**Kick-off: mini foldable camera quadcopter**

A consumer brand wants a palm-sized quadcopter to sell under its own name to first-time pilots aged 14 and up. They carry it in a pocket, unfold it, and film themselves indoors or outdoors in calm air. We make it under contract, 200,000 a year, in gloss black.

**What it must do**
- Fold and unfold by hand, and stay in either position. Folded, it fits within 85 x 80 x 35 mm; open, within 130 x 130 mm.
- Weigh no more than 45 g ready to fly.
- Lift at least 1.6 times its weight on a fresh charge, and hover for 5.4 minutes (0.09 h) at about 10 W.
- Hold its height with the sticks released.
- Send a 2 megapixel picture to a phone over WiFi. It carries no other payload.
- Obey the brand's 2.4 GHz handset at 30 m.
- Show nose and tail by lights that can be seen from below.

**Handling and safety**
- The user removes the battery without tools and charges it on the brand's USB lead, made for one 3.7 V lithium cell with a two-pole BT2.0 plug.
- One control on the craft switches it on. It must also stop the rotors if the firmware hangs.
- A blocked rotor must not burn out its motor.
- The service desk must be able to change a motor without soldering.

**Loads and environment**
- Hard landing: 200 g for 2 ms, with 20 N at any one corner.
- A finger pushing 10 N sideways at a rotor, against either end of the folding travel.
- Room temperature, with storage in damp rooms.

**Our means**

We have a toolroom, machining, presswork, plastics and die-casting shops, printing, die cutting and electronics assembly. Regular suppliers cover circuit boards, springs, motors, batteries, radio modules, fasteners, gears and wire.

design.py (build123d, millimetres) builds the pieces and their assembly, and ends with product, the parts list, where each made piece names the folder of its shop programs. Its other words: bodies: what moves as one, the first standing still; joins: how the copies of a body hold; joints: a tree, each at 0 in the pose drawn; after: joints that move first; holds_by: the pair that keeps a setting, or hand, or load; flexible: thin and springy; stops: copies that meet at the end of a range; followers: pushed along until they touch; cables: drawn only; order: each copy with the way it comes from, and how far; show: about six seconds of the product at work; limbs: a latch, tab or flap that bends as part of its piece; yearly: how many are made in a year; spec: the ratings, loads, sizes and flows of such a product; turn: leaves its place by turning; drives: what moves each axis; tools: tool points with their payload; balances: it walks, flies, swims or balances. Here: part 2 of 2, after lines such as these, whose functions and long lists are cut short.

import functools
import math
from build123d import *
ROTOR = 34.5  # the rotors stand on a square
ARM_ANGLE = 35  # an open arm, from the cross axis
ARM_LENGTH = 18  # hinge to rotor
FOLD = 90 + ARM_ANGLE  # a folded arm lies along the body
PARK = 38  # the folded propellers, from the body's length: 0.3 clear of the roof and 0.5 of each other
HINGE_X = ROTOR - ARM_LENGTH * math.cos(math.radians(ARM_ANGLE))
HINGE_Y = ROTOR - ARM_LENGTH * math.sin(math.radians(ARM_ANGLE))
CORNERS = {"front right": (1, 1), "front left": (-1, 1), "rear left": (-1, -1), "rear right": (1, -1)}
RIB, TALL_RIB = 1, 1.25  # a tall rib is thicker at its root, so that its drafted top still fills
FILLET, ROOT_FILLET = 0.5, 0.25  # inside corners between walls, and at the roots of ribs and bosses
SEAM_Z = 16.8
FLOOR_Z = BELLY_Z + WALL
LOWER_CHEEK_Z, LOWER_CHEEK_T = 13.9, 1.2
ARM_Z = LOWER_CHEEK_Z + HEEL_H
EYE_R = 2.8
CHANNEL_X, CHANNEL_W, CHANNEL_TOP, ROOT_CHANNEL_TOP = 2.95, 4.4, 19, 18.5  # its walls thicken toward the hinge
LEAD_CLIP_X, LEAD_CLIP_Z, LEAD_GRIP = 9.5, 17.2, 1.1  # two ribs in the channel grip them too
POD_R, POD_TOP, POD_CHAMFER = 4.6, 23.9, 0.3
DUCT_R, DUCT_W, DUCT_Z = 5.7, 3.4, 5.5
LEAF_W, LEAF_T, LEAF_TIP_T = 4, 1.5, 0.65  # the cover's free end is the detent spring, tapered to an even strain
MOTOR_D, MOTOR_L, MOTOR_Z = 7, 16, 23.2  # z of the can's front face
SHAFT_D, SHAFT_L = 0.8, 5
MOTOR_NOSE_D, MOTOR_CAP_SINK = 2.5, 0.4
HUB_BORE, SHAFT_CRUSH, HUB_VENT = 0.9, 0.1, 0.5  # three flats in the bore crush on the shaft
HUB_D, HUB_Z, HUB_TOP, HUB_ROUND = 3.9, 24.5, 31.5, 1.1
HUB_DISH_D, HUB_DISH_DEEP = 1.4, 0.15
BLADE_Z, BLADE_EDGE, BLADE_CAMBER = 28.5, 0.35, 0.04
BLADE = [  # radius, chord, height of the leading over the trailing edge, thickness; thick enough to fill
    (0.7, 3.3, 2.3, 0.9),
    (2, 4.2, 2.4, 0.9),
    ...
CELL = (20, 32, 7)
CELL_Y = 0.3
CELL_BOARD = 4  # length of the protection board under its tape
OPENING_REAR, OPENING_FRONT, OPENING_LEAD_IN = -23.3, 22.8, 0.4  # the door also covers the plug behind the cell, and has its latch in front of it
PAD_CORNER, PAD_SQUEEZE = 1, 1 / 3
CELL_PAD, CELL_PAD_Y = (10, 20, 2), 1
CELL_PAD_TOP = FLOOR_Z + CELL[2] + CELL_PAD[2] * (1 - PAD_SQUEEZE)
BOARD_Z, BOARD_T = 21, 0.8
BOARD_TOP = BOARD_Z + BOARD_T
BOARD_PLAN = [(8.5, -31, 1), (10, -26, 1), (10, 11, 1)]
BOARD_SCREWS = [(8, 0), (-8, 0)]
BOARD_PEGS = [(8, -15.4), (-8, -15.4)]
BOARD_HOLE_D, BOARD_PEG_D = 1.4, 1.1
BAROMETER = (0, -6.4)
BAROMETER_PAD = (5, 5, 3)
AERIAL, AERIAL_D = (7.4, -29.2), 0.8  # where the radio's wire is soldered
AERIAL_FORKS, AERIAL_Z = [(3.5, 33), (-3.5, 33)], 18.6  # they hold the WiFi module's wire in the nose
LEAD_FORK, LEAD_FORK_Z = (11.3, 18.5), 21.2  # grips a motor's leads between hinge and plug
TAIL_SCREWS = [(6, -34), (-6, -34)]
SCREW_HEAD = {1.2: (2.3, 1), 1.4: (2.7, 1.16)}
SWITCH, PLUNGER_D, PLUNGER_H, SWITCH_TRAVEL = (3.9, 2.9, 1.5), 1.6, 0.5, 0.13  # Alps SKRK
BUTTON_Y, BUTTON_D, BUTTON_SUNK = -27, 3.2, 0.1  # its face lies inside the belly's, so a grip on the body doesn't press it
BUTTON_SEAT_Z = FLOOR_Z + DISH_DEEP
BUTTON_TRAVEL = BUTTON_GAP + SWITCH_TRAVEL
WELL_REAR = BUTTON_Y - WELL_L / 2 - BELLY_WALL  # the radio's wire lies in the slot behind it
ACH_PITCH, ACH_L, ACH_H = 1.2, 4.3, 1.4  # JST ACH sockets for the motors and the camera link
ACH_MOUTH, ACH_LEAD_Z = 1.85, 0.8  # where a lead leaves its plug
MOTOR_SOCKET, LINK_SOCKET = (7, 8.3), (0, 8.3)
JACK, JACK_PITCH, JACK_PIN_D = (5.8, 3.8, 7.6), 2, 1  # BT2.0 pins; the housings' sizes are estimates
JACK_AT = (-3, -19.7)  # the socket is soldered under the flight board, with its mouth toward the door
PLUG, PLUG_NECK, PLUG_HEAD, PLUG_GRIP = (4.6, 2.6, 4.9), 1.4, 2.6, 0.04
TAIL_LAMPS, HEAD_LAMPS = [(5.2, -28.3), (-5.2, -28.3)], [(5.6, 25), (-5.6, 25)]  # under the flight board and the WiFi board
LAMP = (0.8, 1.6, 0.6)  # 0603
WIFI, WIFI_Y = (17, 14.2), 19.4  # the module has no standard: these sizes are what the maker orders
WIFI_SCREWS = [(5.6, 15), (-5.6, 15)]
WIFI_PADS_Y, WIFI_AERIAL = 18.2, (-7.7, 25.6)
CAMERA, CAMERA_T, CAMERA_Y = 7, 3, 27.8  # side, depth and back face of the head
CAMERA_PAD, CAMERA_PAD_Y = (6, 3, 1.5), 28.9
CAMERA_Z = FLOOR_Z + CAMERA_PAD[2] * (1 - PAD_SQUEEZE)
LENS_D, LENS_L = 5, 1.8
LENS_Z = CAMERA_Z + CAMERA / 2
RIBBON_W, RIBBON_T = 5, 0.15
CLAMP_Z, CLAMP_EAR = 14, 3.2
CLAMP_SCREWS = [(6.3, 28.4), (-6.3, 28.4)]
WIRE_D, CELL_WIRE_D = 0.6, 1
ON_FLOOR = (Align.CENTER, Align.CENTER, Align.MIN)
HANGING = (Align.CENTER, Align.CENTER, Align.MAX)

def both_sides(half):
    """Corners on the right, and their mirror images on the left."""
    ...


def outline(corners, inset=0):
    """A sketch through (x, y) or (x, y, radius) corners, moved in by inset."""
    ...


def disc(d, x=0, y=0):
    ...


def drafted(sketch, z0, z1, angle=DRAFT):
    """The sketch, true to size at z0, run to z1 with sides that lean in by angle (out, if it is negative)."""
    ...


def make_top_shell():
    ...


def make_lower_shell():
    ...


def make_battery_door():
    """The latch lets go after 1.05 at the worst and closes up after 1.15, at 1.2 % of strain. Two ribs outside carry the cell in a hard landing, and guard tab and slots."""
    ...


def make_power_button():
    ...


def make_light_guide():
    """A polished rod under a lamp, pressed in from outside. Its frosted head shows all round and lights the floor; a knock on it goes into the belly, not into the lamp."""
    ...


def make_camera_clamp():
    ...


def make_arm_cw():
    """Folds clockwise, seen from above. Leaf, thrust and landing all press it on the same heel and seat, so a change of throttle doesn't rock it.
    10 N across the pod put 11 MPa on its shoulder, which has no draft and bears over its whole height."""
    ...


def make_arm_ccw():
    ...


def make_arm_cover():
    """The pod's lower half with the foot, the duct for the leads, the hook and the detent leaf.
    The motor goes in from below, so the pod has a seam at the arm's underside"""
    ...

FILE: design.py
# ================================================================ propellers
def camber_line(chord, rise, lift=0):
    """Trailing edge, middle and leading edge of a blade's section."""
    return (-chord / 2, BLADE_Z - rise / 2 + lift), (0, BLADE_Z + BLADE_CAMBER * chord + lift), (chord / 2, BLADE_Z + rise / 2 + lift)


def blade_section(radius, chord, rise, thickness):
    upper, lower = camber_line(chord, rise, BLADE_EDGE / 2), camber_line(chord, rise, -BLADE_EDGE / 2)
    with BuildSketch(Plane.YZ.offset(radius)) as section:
        with BuildLine():
            ThreePointArc(upper[0], camber_line(chord, rise, thickness / 2)[1], upper[2])
            Line(upper[2], lower[2])
            ThreePointArc(lower[2], camber_line(chord, rise, -thickness / 2)[1], lower[0])
            Line(lower[0], upper[0])
        make_face()
    return section.sketch


def make_propeller_ccw():
    """Turns anticlockwise, seen from above."""
    with BuildPart() as hub:
        add(drafted(disc(HUB_D), BLADE_Z, HUB_TOP, 0.6))
        fillet(hub.edges().sort_by(Axis.Z)[-1], HUB_ROUND)
        add(drafted(disc(HUB_D), BLADE_Z, HUB_Z, 0.6))
    with BuildPart() as propeller:
        blade = loft([blade_section(*row) for row in BLADE])
        add([blade.rotate(Axis.Z, 180), hub.part])
        with BuildSketch(Plane.XY.offset(HUB_Z)):
            Circle(HUB_BORE / 2)
            RegularPolygon((SHAFT_D - SHAFT_CRUSH) / 2, 3, major_radius=False, mode=Mode.INTERSECT)
        extrude(amount=MOTOR_Z + SHAFT_L - HUB_Z, mode=Mode.SUBTRACT)  # the shaft's end stops on its floor, so the hub can't be pushed onto the pod
        add(drafted(disc(HUB_VENT), HUB_Z, HUB_TOP, 0), mode=Mode.SUBTRACT)
        with Locations((0, 0, HUB_TOP)):
            Cone(HUB_VENT / 4, HUB_DISH_D / 2, HUB_DISH_DEEP, align=HANGING, mode=Mode.SUBTRACT)
        add(drafted(disc(SHAFT_D + 0.5), HUB_Z, HUB_Z + 0.6, 30), mode=Mode.SUBTRACT)  # lead-in
    return propeller.part


def make_propeller_cw():
    with BuildPart() as propeller:
        mirror(make_propeller_ccw(), about=Plane.XZ)
    return propeller.part


# ================================================================ flight board and pads
def make_flight_board():
    with BuildPart() as board:
        with BuildSketch():
            add(outline(both_sides(BOARD_PLAN)))
            with Locations(*BOARD_SCREWS, *BOARD_PEGS):
                Circle(BOARD_HOLE_D / 2, mode=Mode.SUBTRACT)
        extrude(amount=BOARD_T)
    return board.part


def pad(width, length, thickness):
    with BuildPart() as foam:
        with BuildSketch():
            RectangleRounded(width, length, PAD_CORNER)
        extrude(amount=thickness)
    return foam.part


def make_barometer_pad():
    """Open-cell foam keeps the rotors' wash and light off the pressure sensor."""
    return pad(*BAROMETER_PAD)


def make_cell_pad():
    """It presses the cell on the door with about 0.8 N, ten times its weight, and leaves it room to swell."""
    return pad(*CELL_PAD)


def make_camera_pad():
    """It presses the camera up into its clamp, so that the picture doesn't shake."""
    return pad(*CAMERA_PAD)


# ================================================================ bought parts
def make_motor_can():
    with BuildPart() as can:
        Cylinder(MOTOR_D / 2, MOTOR_L, align=HANGING)
        fillet(can.edges().group_by(Axis.Z)[-1], 0.4)
        Cylinder(MOTOR_NOSE_D / 2, 0.5, align=ON_FLOOR)  # front sleeve bearing
        with Locations((0, 0, -MOTOR_L)):
            Cylinder(MOTOR_D / 2 - 0.5, MOTOR_CAP_SINK, align=ON_FLOOR, mode=Mode.SUBTRACT)  # brush cap inside the rolled rim
        with Locations((0, 0, 0.5)):
            Hole(SHAFT_D / 2 + 0.03, MOTOR_L - 1.5)
    return can.part


def make_motor_shaft():
    with BuildPart() as shaft:
        with Locations((0, 0, SHAFT_L)):
            Cylinder(SHAFT_D / 2, SHAFT_L + MOTOR_L - 3, align=HANGING)
        chamfer(shaft.edges().group_by(Axis.Z)[-1], 0.1)
    return shaft.part


def make_screw(d, length):
    """Pan-head screw for plastics, with a cross recess."""
    head_d, head_h = SCREW_HEAD[d]
    with BuildPart() as screw:
        with BuildSketch(Plane.XZ):
            Polygon((0, -length), (0.1 * d, -length), (d / 2, 0.8 * d - length), (d / 2, 0), (head_d / 2, 0), (head_d / 2, head_h), (0, head_h), align=None)
        revolve(axis=Axis.Z)
        fillet(screw.edges().filter_by(GeomType.CIRCLE).sort_by(Axis.Z)[-1], head_h / 2)
        with Locations((0, 0, head_h)), PolarLocations(0, 2, angular_range=180):
            Box(0.55 * head_d, 0.25 * d, 0.6 * head_h, align=HANGING, mode=Mode.SUBTRACT)
    return screw.part


def make_cell():
    width, length, thickness = CELL
    with BuildPart() as cell:
        with Locations((0, CELL_BOARD / 2)):
            Box(width, length - CELL_BOARD, thickness, align=ON_FLOOR)
        fillet(cell.edges().filter_by(Axis.Y), 1.8)
        fillet(cell.faces().sort_by(Axis.Y)[-1].edges(), 0.7)
    return cell.part


def make_cell_protection():
    width, length, thickness = CELL
    with BuildPart() as taped:
        with Locations((0, (CELL_BOARD - length) / 2, thickness / 2)):
            Box(width - 1.5, CELL_BOARD, thickness - 2)
        fillet(taped.faces().sort_by(Axis.Y)[0].edges(), 0.5)
    return taped.part


def plug_nose(less=0):
    """The part of a BT2.0 plug that enters the socket, with its neck; two chamfers key it."""
    with BuildPart() as nose:
        with Locations((0, 0, PLUG[2] - JACK[2])):
            Box(PLUG[0] - less, PLUG[1], PLUG[2] + PLUG_NECK, align=HANGING)
        chamfer(nose.edges().filter_by(Axis.Z).group_by(Axis.Y)[-1], 0.7)
    return nose.part


def banana_pins():
    with BuildPart() as pins:
        with Locations((0, 0, PLUG[2] - JACK[2])), GridLocations(JACK_PITCH, 0, 2, 1):
            Cylinder(JACK_PIN_D / 2, 4, align=HANGING)
    return pins.part


def make_cell_socket():
    """BT2.0, upright on a board. The origin lies at its back, and the mouth faces down; its solder pins are left out"""
    with BuildPart() as socket:
        Box(*JACK, align=HANGING)
        add(plug_nose(PLUG_GRIP), mode=Mode.SUBTRACT)
        add(banana_pins())
    return socket.part


def make_cell_plug():
    """Finger nails take hold behind its head, from which the leads leave sideways."""
    with BuildPart() as plug:
        add(plug_nose())
        with Locations((0, 0, -JACK[2] - PLUG_NECK)):
            Box(*JACK[:2], PLUG_HEAD, align=HANGING)
        add(banana_pins(), mode=Mode.SUBTRACT)
    return plug.part


def make_ach_plug(poles, less=0):
    """JST ACH: it is pressed in from above, and its leads leave level toward +y. Its contacts and catches are left out"""
    with BuildPart() as plug:
        with Locations((0, 0.3, 0.25)):
            Box(poles * ACH_PITCH + 0.4 - less, ACH_L - 1.2 - less, ACH_H - 0.25, align=ON_FLOOR)
            with Locations((poles * ACH_PITCH / 2 + 0.3, -0.6)):
                Box(0.4, 0.8, ACH_H - 0.25, align=ON_FLOOR)  # key
    return plug.part


def make_ach_socket(poles):
    with BuildPart() as socket:
        with Locations((0, 0.15)):
            Box(poles * ACH_PITCH + 1.8, ACH_L, ACH_H, align=ON_FLOOR)
        add(make_ach_plug(poles, PLUG_GRIP), mode=Mode.SUBTRACT)
        with Locations((0, ACH_L / 2, 0.4)):
            Box(poles * ACH_PITCH - 0.2, 1, ACH_H, align=ON_FLOOR, mode=Mode.SUBTRACT)  # the leads' way out
    return socket.part


def make_switch():
    with BuildPart() as case:
        Box(*SWITCH, align=HANGING)
        with Locations((0, 0, -SWITCH[2])):
            Cylinder(PLUNGER_D / 2 + 0.03, PLUNGER_H + 2 * SWITCH_TRAVEL, align=ON_FLOOR, mode=Mode.SUBTRACT)
    return case.part


def make_switch_plunger():
    with BuildPart() as plunger:
        with Locations((0, 0, -SWITCH[2])):
            Cylinder(PLUNGER_D / 2, 2 * PLUNGER_H)
    return plunger.part


RIBBON_Z = BOARD_TOP + 0.5  # where the ribbon enters its connector
RIBBON_END_Y = WIFI_Y + WIFI[1] / 2 - 0.4


def make_wifi_board():
    with BuildPart() as board:
        with BuildSketch(Plane.XY.offset(BOARD_Z)):
            with Locations((0, WIFI_Y)):
                RectangleRounded(*WIFI, 1)
            with Locations(*WIFI_SCREWS):
                Circle(BOARD_HOLE_D / 2, mode=Mode.SUBTRACT)
        extrude(amount=BOARD_T)
    return board.part


def make_wifi_chips():
    """The shielded processor and radio, the memory and the ribbon's connector."""
    with BuildPart() as chips:
        with Locations((0, RIBBON_END_Y - 1.4, BOARD_TOP)):
            Box(RIBBON_W + 3, 2.8, 1, align=ON_FLOOR)
        with Locations((-1.5, WIFI_Y + 2, BOARD_TOP)):
            Box(6.4, 4, 0.9, align=ON_FLOOR)
        with Locations((4.2, WIFI_Y + 2, BOARD_TOP)):
            Box(4.4, 4, 0.8, align=ON_FLOOR)
    return chips.part


def make_head_lamp():
    with BuildPart() as lamp:
        Box(*LAMP, align=HANGING)
    return lamp.part


def make_camera_ribbon():
    y, bend = CAMERA_Y + 0.3, 1.5
    with BuildPart() as ribbon:
        with BuildSketch(Plane.YZ):
            with BuildLine():
                FilletPolyline((y, CAMERA_Z + CAMERA), (y, RIBBON_Z), (RIBBON_END_Y, RIBBON_Z), radius=bend)
            trace(line_width=RIBBON_T)
        extrude(amount=RIBBON_W / 2, both=True)
    return ribbon.part


def make_camera_head():
    with BuildPart() as head:
        with Locations((0, CAMERA_Y + CAMERA_T / 2, LENS_Z)):
            Box(CAMERA, CAMERA_T, CAMERA)
        with BuildSketch(Plane.XZ.offset(-CAMERA_Y - CAMERA_T)):
            with Locations((0, LENS_Z)):
                Circle(LENS_D / 2)
        extrude(amount=-LENS_L)
        chamfer(head.faces().sort_by(Axis.Y)[-1].edges(), 0.3)
        with Locations(Location((0, CAMERA_Y + CAMERA_T + LENS_L, LENS_Z), (90, 0, 0))):
            Cone(1.5, 0.7, 0.5, align=ON_FLOOR, mode=Mode.SUBTRACT)  # hood in front of the glass
    return head.part


# ================================================================ places
def arm_place(sx, sy):
    return Location((sx * HINGE_X, sy * HINGE_Y, 0), math.degrees(math.atan2(sy * math.sin(math.radians(ARM_ANGLE)), sx * math.cos(math.radians(ARM_ANGLE)))))


def socket_place(sx, sy):
    return Location((sx * MOTOR_SOCKET[0], sy * MOTOR_SOCKET[1], BOARD_TOP), 0 if sy > 0 else 180)


ARMS = [arm_place(*corner) for corner in CORNERS.values()]
MOTORS = [place * Pos(ARM_LENGTH, 0, MOTOR_Z) for place in ARMS]
PROPELLERS = [place * Pos(ARM_LENGTH, 0, 0) * Rot(0, 0, 90) for place in ARMS]
SOCKETS = [socket_place(*corner) for corner in CORNERS.values()]
CELL_SOCKET = Location((*JACK_AT, BOARD_Z))
FROM_BELOW = Rot(180, 0, 0)


# ================================================================ wiring
def motor_lead(name, n):
    """Lead n of a motor: under the can, up the duct, through the channel's clip and the slit beside the eye, through the fork on the deck, and into its plug.
    Folding leaves 7 mm of slack between slit and fork, which bows into the clevis behind the eye."""
    (sx, sy), side, arm = CORNERS[name], 2 * n - 1, f"{name} arm"
    apart, climb_x, run_z = side * WIRE_D / 2, ARM_LENGTH - 4.5, ROOT_CHANNEL_TOP - 0.6
    round_eye = lambda angle: (Vector(EYE_R + 0.07 + WIRE_D - apart, 0, run_z).rotate(Axis.Z, angle), Vector(0, -1).rotate(Axis.Z, angle))
    along_arm = [
        (arm, (ARM_LENGTH - 0.8, 1.6 * apart, MOTOR_Z - MOTOR_L + MOTOR_CAP_SINK), (-0.4, 0, -0.9)),
        (arm, (climb_x + 1.95, 1.2 * apart, 6.45), (-1, -0.1 * apart, 0)),
        (arm, (climb_x, apart, 8.4), (0, 0, 1)),
        (arm, (climb_x, apart, run_z - 2.3), (0, 0, 1)),
        (arm, (climb_x - 2.3, apart, run_z), (-1, 0, 0)),
        (arm, (LEAD_CLIP_X - 1, apart, run_z), (-1, 0, 0)),
        (arm, *round_eye(-35)),
        ("frame", *round_eye(-105)),
    ]
    hinge, mirrored = Vector(HINGE_X, HINGE_Y), lambda v: [round(k, 3) for k in (sx * v.X, sy * v.Y, v.Z)]
    way = [(body, hinge + Vector(at).rotate(Axis.Z, ARM_ANGLE), Vector(to).rotate(Axis.Z, ARM_ANGLE)) for body, at, to in along_arm]
    (fork_x, fork_y), socket_x = LEAD_FORK, MOTOR_SOCKET[0] - side * ACH_PITCH / 2
    way += [
        ("frame", Vector(fork_x + 3.2, fork_y + 0.4 + apart, run_z + 0.6), Vector(-1, -0.25, 0.4)),
        ("frame", Vector(fork_x, fork_y + apart, LEAD_FORK_Z), Vector(-1, 0, 1)),
        ("frame", Vector(MOTOR_SOCKET[0] + 0.8 - apart, fork_y - 3, BOARD_TOP + 1.3), Vector(-0.25, -1, 0)),
        ("frame", Vector(socket_x, MOTOR_SOCKET[1] + ACH_MOUTH, BOARD_TOP + ACH_LEAD_Z), Vector(0, -1, 0)),
    ]
    colour = (("red", "blue") if sx * sy > 0 else ("black", "white"))[n]  # red and white are plus, on pin 1
    return {"d": WIRE_D, "finish": f"{colour} plastic", "through": [[body, mirrored(at), mirrored(to)] for body, at, to in way]}


def frame_cable(d, colour, *way):
    return {"d": d, "finish": f"{colour} plastic", "through": [["frame", list(at), list(to)] for at, to in way]}


def cell_lead(colour, side):
    """From the plug, a loop that lets the cell lie beside the belly, then through the notch in the bay's wall."""
    apart, loop_x, bend = side * 0.55 * CELL_WIRE_D, 5.6, 3 * CELL_WIRE_D
    y, z = JACK_AT[1] + apart, BOARD_Z - JACK[2] - PLUG_NECK - PLUG_HEAD + 0.8
    return frame_cable(CELL_WIRE_D, colour, ((JACK_AT[0] + JACK[0] / 2, y, z), (1, 0, 0)), ((loop_x, y, z), (1, 0, 0)), ((loop_x + bend, y, z + bend), (0, 0, 1)),
                       ((loop_x, y, z + 2 * bend), (-1, 0, 0)), ((1.9 + apart, CELL_Y - CELL[1] / 2, FLOOR_Z + CELL[2] - 1.8), (0, 1, -0.5)))


def link_lead(colour, pole):
    x = (pole - 1.5) * ACH_PITCH
    return frame_cable(WIRE_D, colour, ((x, WIFI_PADS_Y, BOARD_TOP), (0, 0, 1)), ((x, WIFI_PADS_Y - 2.3, BOARD_TOP + 2.3), (0, -1, 0)),
                       ((x, LINK_SOCKET[1] + ACH_MOUTH, BOARD_TOP + ACH_LEAD_Z), (0, -1, 0)))


def radio_aerial():
    """A quarter wave at 2.4 GHz: square off the flight board, then across the tail in the slot behind the button's well, 11 mm from the board's copper."""
    (x, y), slot_y, z, bend = AERIAL, WELL_REAR - 0.55, FLOOR_Z + FILLET, 3 * AERIAL_D
    return frame_cable(AERIAL_D, "grey", ((x, y, BOARD_Z), (0, 0, -1)), ((x, slot_y, z + bend), (0, 0, -1)), ((x - bend, slot_y, z), (-1, 0, 0)),
                       ((-6.4, slot_y, z), (-1, 0, 0)), ((-6.4 - bend, slot_y + bend, z), (0, 1, 0)), ((-6.4 - bend, slot_y + bend + 2, z), (0, 1, 0)))


def wifi_aerial():
    """A quarter wave round the nose, clear of the boards and 63 mm from the radio's."""
    (x, y), bend = AERIAL_FORKS[0], 4.7
    return frame_cable(AERIAL_D, "grey", ((*WIFI_AERIAL, BOARD_Z), (0, 0, -1)), ((-x - 1 - bend, y - bend, AERIAL_Z), (-0.3, 1, 0)), ((-x - 1, y, AERIAL_Z), (1, 0, 0)),
                       ((x + 1, y, AERIAL_Z), (1, 0, 0)), ((x + 1 + bend, y - bend, AERIAL_Z), (0, -1, 0)))


# ================================================================ product
def copies(name, count):
    return [f"{name}-{n}" for n in range(1, count + 1)]


def put(names, way=None, travel=None):
    return {"put": names, **({"from": way, "travel": travel} if way else {})}


UP, DOWN = [0, 0, 1], [0, 0, -1]
MOTOR = "coreless motor 7 x 16, shaft 0.8, 3.7 V 1.3 A, 46000 rpm without load"
LIPO = "lithium polymer pouch cell 702030, 3.7 V, 300 mAh, 25 C, with protection board and thermistor"
WIFI_CAMERA = "WiFi camera module with two white lamps, 2 megapixel, 3.7 V 0.25 A"
TACT_SWITCH = "tactile switch 3.9 x 2.9 x 2, surface mount, 1.6 N"
BLACK = "#1c1c1e plastic"
HAND = {n: f"{'CW' if n % 2 else 'CCW'}-{(n + 1) // 2}" for n in (1, 2, 3, 4)}
ROTORS = [(n, name, f"Propeller {HAND[n]}") for n, name in enumerate(CORNERS, 1)]
TURNS = {name: [0, 0, -sx * sy] for name, (sx, sy) in CORNERS.items()}  # an arm folds the way its rotor turns
RUN = 6 * 360
LEAF_ROOT = Vector(ARM_LENGTH - DUCT_R, 0, ARM_Z + LEAF_T / 2)


def all_four(joint, value):
    return {f"{name} {joint}": value for name in CORNERS}


def parked_rotor(name, fold):
    """The two propellers of a side lie parallel, so that they pass each other and the roof as the arms fold."""
    return ARM_ANGLE + (180 - PARK if CORNERS[name][1] > 0 else PARK) - fold


def parked(fold):
    return {**all_four("fold", fold), **{f"{name} rotor": RUN + parked_rotor(name, fold) for name in CORNERS}}


if __name__ == "__main__":
    arm_cw, arm_ccw, arm_cover, can, shaft = make_arm_cw(), make_arm_ccw(), make_arm_cover(), make_motor_can(), make_motor_shaft()
    propeller_cw, propeller_ccw = make_propeller_cw(), make_propeller_ccw()
    motor_socket, motor_plug = make_ach_socket(2), make_ach_plug(2)
    light_guide, head_lamp = make_light_guide(), make_head_lamp()
    pivot_screw, tail_screw, small_screw = make_screw(1.4, 7), make_screw(1.4, 5), make_screw(1.2, 3.5)
    assembly = Compound(children=[
        Location() * make_lower_shell(),  # Lower shell-1
        Location() * make_top_shell(),  # Top shell-1
        Location() * make_battery_door(),  # Battery door-1
        Location((0, BUTTON_Y, 0)) * make_power_button(),  # Power button-1
        Location() * make_camera_clamp(),  # Camera clamp-1
        *[Pos(x, y) * light_guide for x, y in TAIL_LAMPS + HEAD_LAMPS],  # Light guide
        *[place * arm_cw for place in ARMS[0::2]],  # Arm CW
        *[place * arm_ccw for place in ARMS[1::2]],  # Arm CCW
        *[place * arm_cover for place in ARMS],  # Arm cover
        *[place * can for place in MOTORS],  # Motor can
        *[place * shaft for place in MOTORS],  # Motor shaft
        *[place * propeller_cw for place in PROPELLERS[0::2]],  # Propeller CW
        *[place * propeller_ccw for place in PROPELLERS[1::2]],  # Propeller CCW
        Location((0, 0, BOARD_Z)) * make_flight_board(),  # Flight board-1
        Location((*BAROMETER, BOARD_TOP)) * make_barometer_pad(),  # Barometer pad-1
        *[place * motor_socket for place in SOCKETS],  # Motor socket
        *[place * motor_plug for place in SOCKETS],  # Motor plug
        Location((*LINK_SOCKET, BOARD_TOP)) * make_ach_socket(4),  # Link socket-1
        Location((*LINK_SOCKET, BOARD_TOP)) * make_ach_plug(4),  # Link plug-1
        CELL_SOCKET * make_cell_socket(),  # Cell socket-1
        CELL_SOCKET * make_cell_plug(),  # Cell plug-1
        Location((0, BUTTON_Y, BOARD_Z)) * make_switch(),  # Power switch-1
        Location((0, BUTTON_Y, BOARD_Z)) * make_switch_plunger(),  # Switch plunger-1
        Location((0, CELL_Y, FLOOR_Z)) * make_cell(),  # Cell-1
        Location((0, CELL_Y, FLOOR_Z)) * make_cell_protection(),  # Cell protection-1
        Location((0, CELL_PAD_Y, CELL_PAD_TOP - CELL_PAD[2])) * make_cell_pad(),  # Cell pad-1
        Location((0, CAMERA_PAD_Y, FLOOR_Z)) * make_camera_pad(),  # Camera pad-1
        Location() * make_wifi_board(),  # WiFi board-1
        Location() * make_wifi_chips(),  # WiFi chips-1
        *[Pos(x, y, BOARD_Z) * head_lamp for x, y in HEAD_LAMPS],  # Head lamp
        Location() * make_camera_ribbon(),  # Camera ribbon-1
        Location() * make_camera_head(),  # Camera head-1
        *[place * Pos(0, 0, LOWER_CHEEK_Z - LOWER_CHEEK_T) * FROM_BELOW * pivot_screw for place in ARMS],  # Pivot screw
        *[Pos(x, y, SEAM_Z) * FROM_BELOW * tail_screw for x, y in TAIL_SCREWS],  # Tail screw
        *[Pos(x, y, BOARD_TOP) * small_screw for x, y in BOARD_SCREWS + WIFI_SCREWS],  # Board screw
        *[Pos(x, y, CLAMP_Z + RIB) * small_screw for x, y in CLAMP_SCREWS],  # Clamp screw
    ])

product = {
    "name": "Mini foldable camera quadcopter",
    "yearly": 200000,
    "pieces": {
        "Lower shell": {"folder": "lower_shell", "material": "ABS", "finish": BLACK},
        "Top shell": {"folder": "top_shell", "material": "ABS", "finish": BLACK},
        "Battery door": {"folder": "battery_door", "material": "ABS", "finish": BLACK},
        "Power button": {"folder": "power_button", "material": "ABS", "finish": BLACK},
        "Camera clamp": {"folder": "camera_clamp", "material": "ABS", "finish": BLACK},
        "Light guide": {"folder": "light_guide", "material": "PC", "finish": "clear"},
        "Arm CW": {"folder": "arm_cw", "material": "PA6", "finish": BLACK},
        "Arm CCW": {"folder": "arm_ccw", "material": "PA6", "finish": BLACK},
        "Arm cover": {"folder": "arm_cover", "material": "PA6", "finish": BLACK},
        "Propeller CW": {"folder": "propeller_cw", "material": "PA6", "finish": BLACK},
        "Propeller CCW": {"folder": "propeller_ccw", "material": "PA6", "finish": BLACK},
        "Flight board": {"folder": "flight_board", "material": "FR4", "finish": "green plastic"},
        "Barometer pad": {"folder": "barometer_pad", "material": "foam", "finish": "dark grey foam"},
        "Cell pad": {"folder": "cell_pad", "material": "foam", "finish": "dark grey foam"},
        "Camera pad": {"folder": "camera_pad", "material": "foam", "finish": "dark grey foam"},
        "Motor can": {"bought": MOTOR, "material": "steel, nickel plated", "finish": "nickel", "grams": 2.7},
        "Motor shaft": {"bought": MOTOR, "material": "stainless steel", "finish": "steel", "grams": 0.1},
        "Motor socket": {"bought": "JST ACH socket BM02B-ACHSS, 2 poles, 2 A", "material": "LCP, brass", "finish": "white plastic", "grams": 0.03},
        "Motor plug": {"bought": "JST ACH plug ACHR-02V-S, 2 poles, 2 A", "material": "PBT, brass", "finish": "white plastic", "grams": 0.02},
        "Link socket": {"bought": "JST ACH socket BM04B-ACHSS, 4 poles, 2 A", "material": "LCP, brass", "finish": "white plastic", "grams": 0.05},
        "Link plug": {"bought": "JST ACH plug ACHR-04V-S, 4 poles, 2 A", "material": "PBT, brass", "finish": "white plastic", "grams": 0.04},
        "Cell socket": {"bought": "BT2.0 socket for a board, 2 poles, 1 mm banana pins, 9 A", "material": "PA66, brass", "finish": "white plastic", "grams": 0.17},
        "Cell plug": {"bought": "BT2.0 angled plug, 2 poles, 9 A", "material": "PA66, brass", "finish": "white plastic", "grams": 0.18},
        "Power switch": {"bought": TACT_SWITCH, "material": "LCP, stainless steel", "finish": "steel", "grams": 0.04},
        "Switch plunger": {"bought": TACT_SWITCH, "material": "LCP", "finish": "black plastic", "grams": 0.01},
        "Cell": {"bought": LIPO, "material": "foil pouch, lithium polymer", "finish": "silver foil", "grams": 7.6},
        "Cell protection": {"bought": LIPO, "material": "circuit board under polyimide tape", "finish": "yellow plastic", "grams": 0.5},
        "WiFi board": {"bought": WIFI_CAMERA, "material": "FR4", "finish": "blue plastic", "grams": 0.9},
        "WiFi chips": {"bought": WIFI_CAMERA, "material": "epoxy, silicon", "finish": "black plastic", "grams": 0.6},
        "Head lamp": {"bought": WIFI_CAMERA, "material": "epoxy", "finish": "white plastic", "grams": 0.002},
        "Camera ribbon": {"bought": WIFI_CAMERA, "material": "polyimide, copper", "finish": "orange plastic", "grams": 0.05, "flexible": True},
        "Camera head": {"bought": WIFI_CAMERA, "material": "LCP, glass", "finish": "black plastic", "grams": 0.45},
        "Pivot screw": {"bought": "TAPPING 1.4x7"},
        "Tail screw": {"bought": "TAPPING 1.4x5"},
        "Board screw": {"bought": "TAPPING 1.2x3.5"},
        "Clamp screw": {"bought": "TAPPING 1.2x3.5"},
    },
    "bodies": {
        "frame": ["Lower shell-1", "Top shell-1"],
        **{f"{name} arm": [f"Arm {HAND[n]}", f"Arm cover-{n}", f"Motor can-{n}"] for n, name, _ in ROTORS},
        **{f"{name} propeller": [f"Motor shaft-{n}", propeller] for n, name, propeller in ROTORS},
        "button": ["Power button-1"],
        "plunger": ["Switch plunger-1"],
    },

    "joins": [
        # arm and cover both grip the can, which leaves the hook no side play
        *([f"Motor can-{n}", f"Arm {HAND[n]}", "press"] for n, _, _ in ROTORS),
        *([f"Motor can-{n}", f"Arm cover-{n}", "press"] for n, _, _ in ROTORS),
        *([f"Arm cover-{n}", f"Arm {HAND[n]}", "snap"] for n, _, _ in ROTORS),
        *([propeller, f"Motor shaft-{n}", "press"] for n, _, propeller in ROTORS),
        *([part, "Flight board-1", "solder"] for part in [*copies("Motor socket", 4), "Link socket-1", "Cell socket-1", "Power switch-1"]),
        *([f"Motor plug-{n}", f"Motor socket-{n}", "press"] for n, _, _ in ROTORS),
        ["Link plug-1", "Link socket-1", "press"],
        ["Cell plug-1", "Cell socket-1", "press"],
        ["Barometer pad-1", "Flight board-1", "glue"],
        ["Cell pad-1", "Lower shell-1", "glue"],
        ["Camera pad-1", "Lower shell-1", "glue"],
        *([guide, "Lower shell-1", "press"] for guide in copies("Light guide", 4)),
        ["Top shell-1", "Lower shell-1", "snap"],
        ["Battery door-1", "Lower shell-1", "snap"],
    ],
    "joints": [
        *({"name": f"{name} fold", "type": "hinge", "on": "frame", "moves": f"{name} arm", "at": list((ARMS[n - 1] * Pos(0, 0, SEAM_Z)).position), "axis": TURNS[name],
           "range": [0, FOLD], "after": {f"{name} rotor": parked_rotor(name, FOLD)}, "holds_by": [f"Arm cover-{n}", "Lower shell-1"]} for n, name, _ in ROTORS),
        *({"name": f"{name} rotor", "type": "hinge", "on": f"{name} arm", "moves": f"{name} propeller", "at": list(MOTORS[n - 1].position), "axis": TURNS[name]}
          for n, name, _ in ROTORS),
        {"name": "button", "type": "slide", "on": "frame", "moves": "button", "at": [0, BUTTON_Y, BUTTON_SEAT_Z], "axis": UP, "range": [0, BUTTON_TRAVEL]},
        {"name": "switch", "type": "slide", "on": "frame", "moves": "plunger", "at": [0, BUTTON_Y, BOARD_Z - SWITCH[2]], "axis": UP, "range": [0, SWITCH_TRAVEL]},
    ],
    # The detent leaf (6 N/mm, with the give of its root) is drawn as moulded, 0.5 into its groove's flank. Fitted, it presses with 2.7 N, which holds the arm up on its seats and on the stop.
    # Its head bears on the channel's wall and slides up it. It lifts 0.7 and lets go at about 45 mN m, 2.5 N on the pod; damp nylon keeps 0.6 of these forces.
    "limbs": [
        {"name": f"{name} detent", "of": f"Arm cover-{n}", "box": [[0, -POD_R, ARM_Z - 1.2], [LEAF_ROOT.X - 0.1, POD_R, ARM_Z + 2]],
         "at": list((ARMS[n - 1] * Pos(LEAF_ROOT)).position), "axis": list(ARMS[n - 1].y_axis.direction), "range": [0, 5]}
        for n, name, _ in ROTORS
    ],
    "followers": [
        *({"joint": f"{name} detent", "between": [f"{name} detent", "Lower shell-1"], "toward": -1} for n, name, _ in ROTORS),
        {"joint": "switch", "between": ["Switch plunger-1", "Power button-1"], "toward": -1},
    ],
    "stops": [
        *({"joint": f"{name} fold", "at": end, "between": [f"Arm {HAND[n]}", "Lower shell-1"]} for n, name, _ in ROTORS for end in (0, FOLD)),
        {"joint": "button", "at": 0, "between": ["Power button-1", "Lower shell-1"]},
    ],
    # Direct drive. A fresh cell gives 33000 rpm, 0.9 mN m, 1.3 A and 18 g of thrust a rotor: 1.8 times the weight, 1.55 on a half empty cell.
    # Hovering takes 24000 rpm and 0.5 mN m; peak is the stall torque (4.4 A), which lasts only until the current limit acts. The motors run one way only, and turn back by hand.
    "drives": [{"joint": f"{name} rotor", "by": [f"Motor can-{n}", f"Motor shaft-{n}"], "rated": 0.0009, "peak": 0.0034, "speed": 33000 * 6, "brake": False} for n, name, _ in ROTORS],
    "balances": True,
    "tools": [{"on": "Camera head-1", "at": [0, CAMERA_Y + CAMERA_T + LENS_L, LENS_Z], "payload_kg": 0}],  # it carries only its camera
    # Rail VBAT: the cell, 3.7 V, 7.5 A, through its protection board and the BT2.0 plug (9 A) to the socket J1; 5.5 A at full thrust, 2.8 A in hover, which lasts 5.4 minutes.
    #   The protection board is the fuse: it cuts off on a short, a flat cell or, by its thermistor, heat. The cell is charged outside.
    #   Motors, 1.3 A each: low-side MOSFETs Q1 to Q4 (5 A) with diodes D1 to D4 and shunts R14 to R17, sockets J2 to J5 (2 A, plus on pin 1 of each), two leads through each arm.
    #   The controller reads each shunt through the amplifier U6 (1 V an ampere) in every pulse, and within 1 ms holds that motor to 1.8 A: under its plug's 2 A, and all four with the camera under the cell's 7.5 A.
    #   A motor that stays at the limit for 0.3 s is jammed, and all four stop; by then it has warmed by 1 K.
    # Rail VSW: VBAT behind the latch Q5, 3.7 V, 0.3 A. The button SW1 closes it, C20 keeps it while the controller starts, and the controller holds it through Q6.
    # Rail VCAM: VSW behind Q7, 3.7 V, 0.25 A. WiFi camera module with the head lamps: socket J6, four leads (VCAM, ground, serial in and out); its ribbon feeds the camera head.
    #   In flight, air from the intakes and the clevises keeps it about 45 K over the room. Q7 opens a minute after the rotors stop, before still air lets it overheat.
    # Rail +3V0: regulator U1 from VSW, 3.0 V, 56 mA: controller U2, current amplifier U6, gyro and accelerometer U3, barometer U4 (both on I2C), radio U5 (SPI),
    #   and the tail lamps D7 (green: on, paired) and D8 (red: flat cell, fault), each on its own pin.
    # Stopping: the button holds the controller in reset through D6, whatever its program does: its pins float, and R1 to R4 shut the four MOSFETs.
    #   It wakes disarmed and lets the latch go. Its watchdog does the same if it hangs; the handset's stop drops the outputs. There are no brakes or encoders.
    "cables": [
        *(motor_lead(name, n) for name in CORNERS for n in (0, 1)),
        *(cell_lead(colour, side) for colour, side in (("red", 1), ("black", -1))),
        *(link_lead(colour, pole) for pole, colour in enumerate(("blue", "orange", "black", "red"))),
        radio_aerial(),
        wifi_aerial(),
    ],
    "order": [
        # a motor comes with its leads and plug; the leads are pressed into clip and slit before the cover goes on, and the plug hangs free until the arm is in the body
        *({"group": f"{name} arm", "steps": [put([f"Arm {HAND[n]}"]), put([f"Motor can-{n}", f"Motor shaft-{n}"], DOWN, 16), put([f"Arm cover-{n}"], DOWN, 15)]} for n, name, _ in ROTORS),
        {"group": "flight board", "steps": [
            put(["Flight board-1"]),
            put([*copies("Motor socket", 4), "Link socket-1"], UP, 5),
            put(["Power switch-1", "Switch plunger-1"], DOWN, 5),
            put(["Cell socket-1"], DOWN, 5),
            put(["Barometer pad-1"], UP, 5),
        ]},
        put(["Lower shell-1"]),
        put(copies("Light guide", 4), DOWN, 14),
        put(["Power button-1"], UP, 15),
        put(["Camera pad-1"], UP, 12),
        {"put": ["WiFi board-1", "WiFi chips-1", *copies("Head lamp", 2), "Camera ribbon-1", "Camera head-1"], "path": [[0, -2, 0], [0, 0, 15]]},
        put(["Camera clamp-1"], UP, 12),
        put(copies("Clamp screw", 2), UP, 12),
        put(["@flight board"], UP, 12),
        put(copies("Board screw", 4), UP, 6),
        put(["Link plug-1"], UP, 5),
        *(put([f"@{name} arm"], UP, 12) for name in CORNERS),
        put(copies("Motor plug", 4), UP, 5),
        put(["Top shell-1"], UP, 16),
        put(copies("Pivot screw", 4), DOWN, 10),
        put(copies("Tail screw", 2), DOWN, 14),
        put([propeller for _, _, propeller in ROTORS], UP, 8),
        put(["Cell pad-1"], DOWN, 12),
        put(["Cell plug-1"], DOWN, 12),  # on the cell's leads, while the cell lies beside the belly
        put(["Cell-1", "Cell protection-1"], DOWN, 12),
        {"put": ["Battery door-1"], "turn": {"at": [0, OPENING_REAR, FLOOR_Z], "axis": [-1, 0, 0], "angle": 16}, "path": [[0, 1.45, -0.42], [0, 0, -12]]},
    ],
    "show": [
        {"move": {"button": BUTTON_TRAVEL}, "seconds": 0.2},
        {"move": {"button": 0}, "light": True, "seconds": 0.2},
        {"move": all_four("rotor", RUN), "seconds": 2.4, "steady": True},
        {"move": parked(0), "seconds": 0.4},
        {"move": parked(FOLD), "seconds": 1.4},
        {"move": parked(0), "seconds": 1.4},
    ],
    "spec": {"grams": 39, "volts": 3.7, "watts": 10, "run_hours": 0.09,
             "loads": [*({"on": propeller, "newtons": 0.18, "way": UP} for _, _, propeller in ROTORS),
                       {"joint": "front right fold", "newtons": 10},  # a finger against the stops
                       {"on": "Arm cover-1", "newtons": 20, "way": UP, "at": [ROTOR, ROTOR, 0]},  # a fall on the feet at 200 g, which lasts 2 ms
                       {"on": "Battery door-1", "newtons": 16, "way": DOWN, "at": [0, CELL_Y, FLOOR_Z]}]},  # the cell in that fall
}
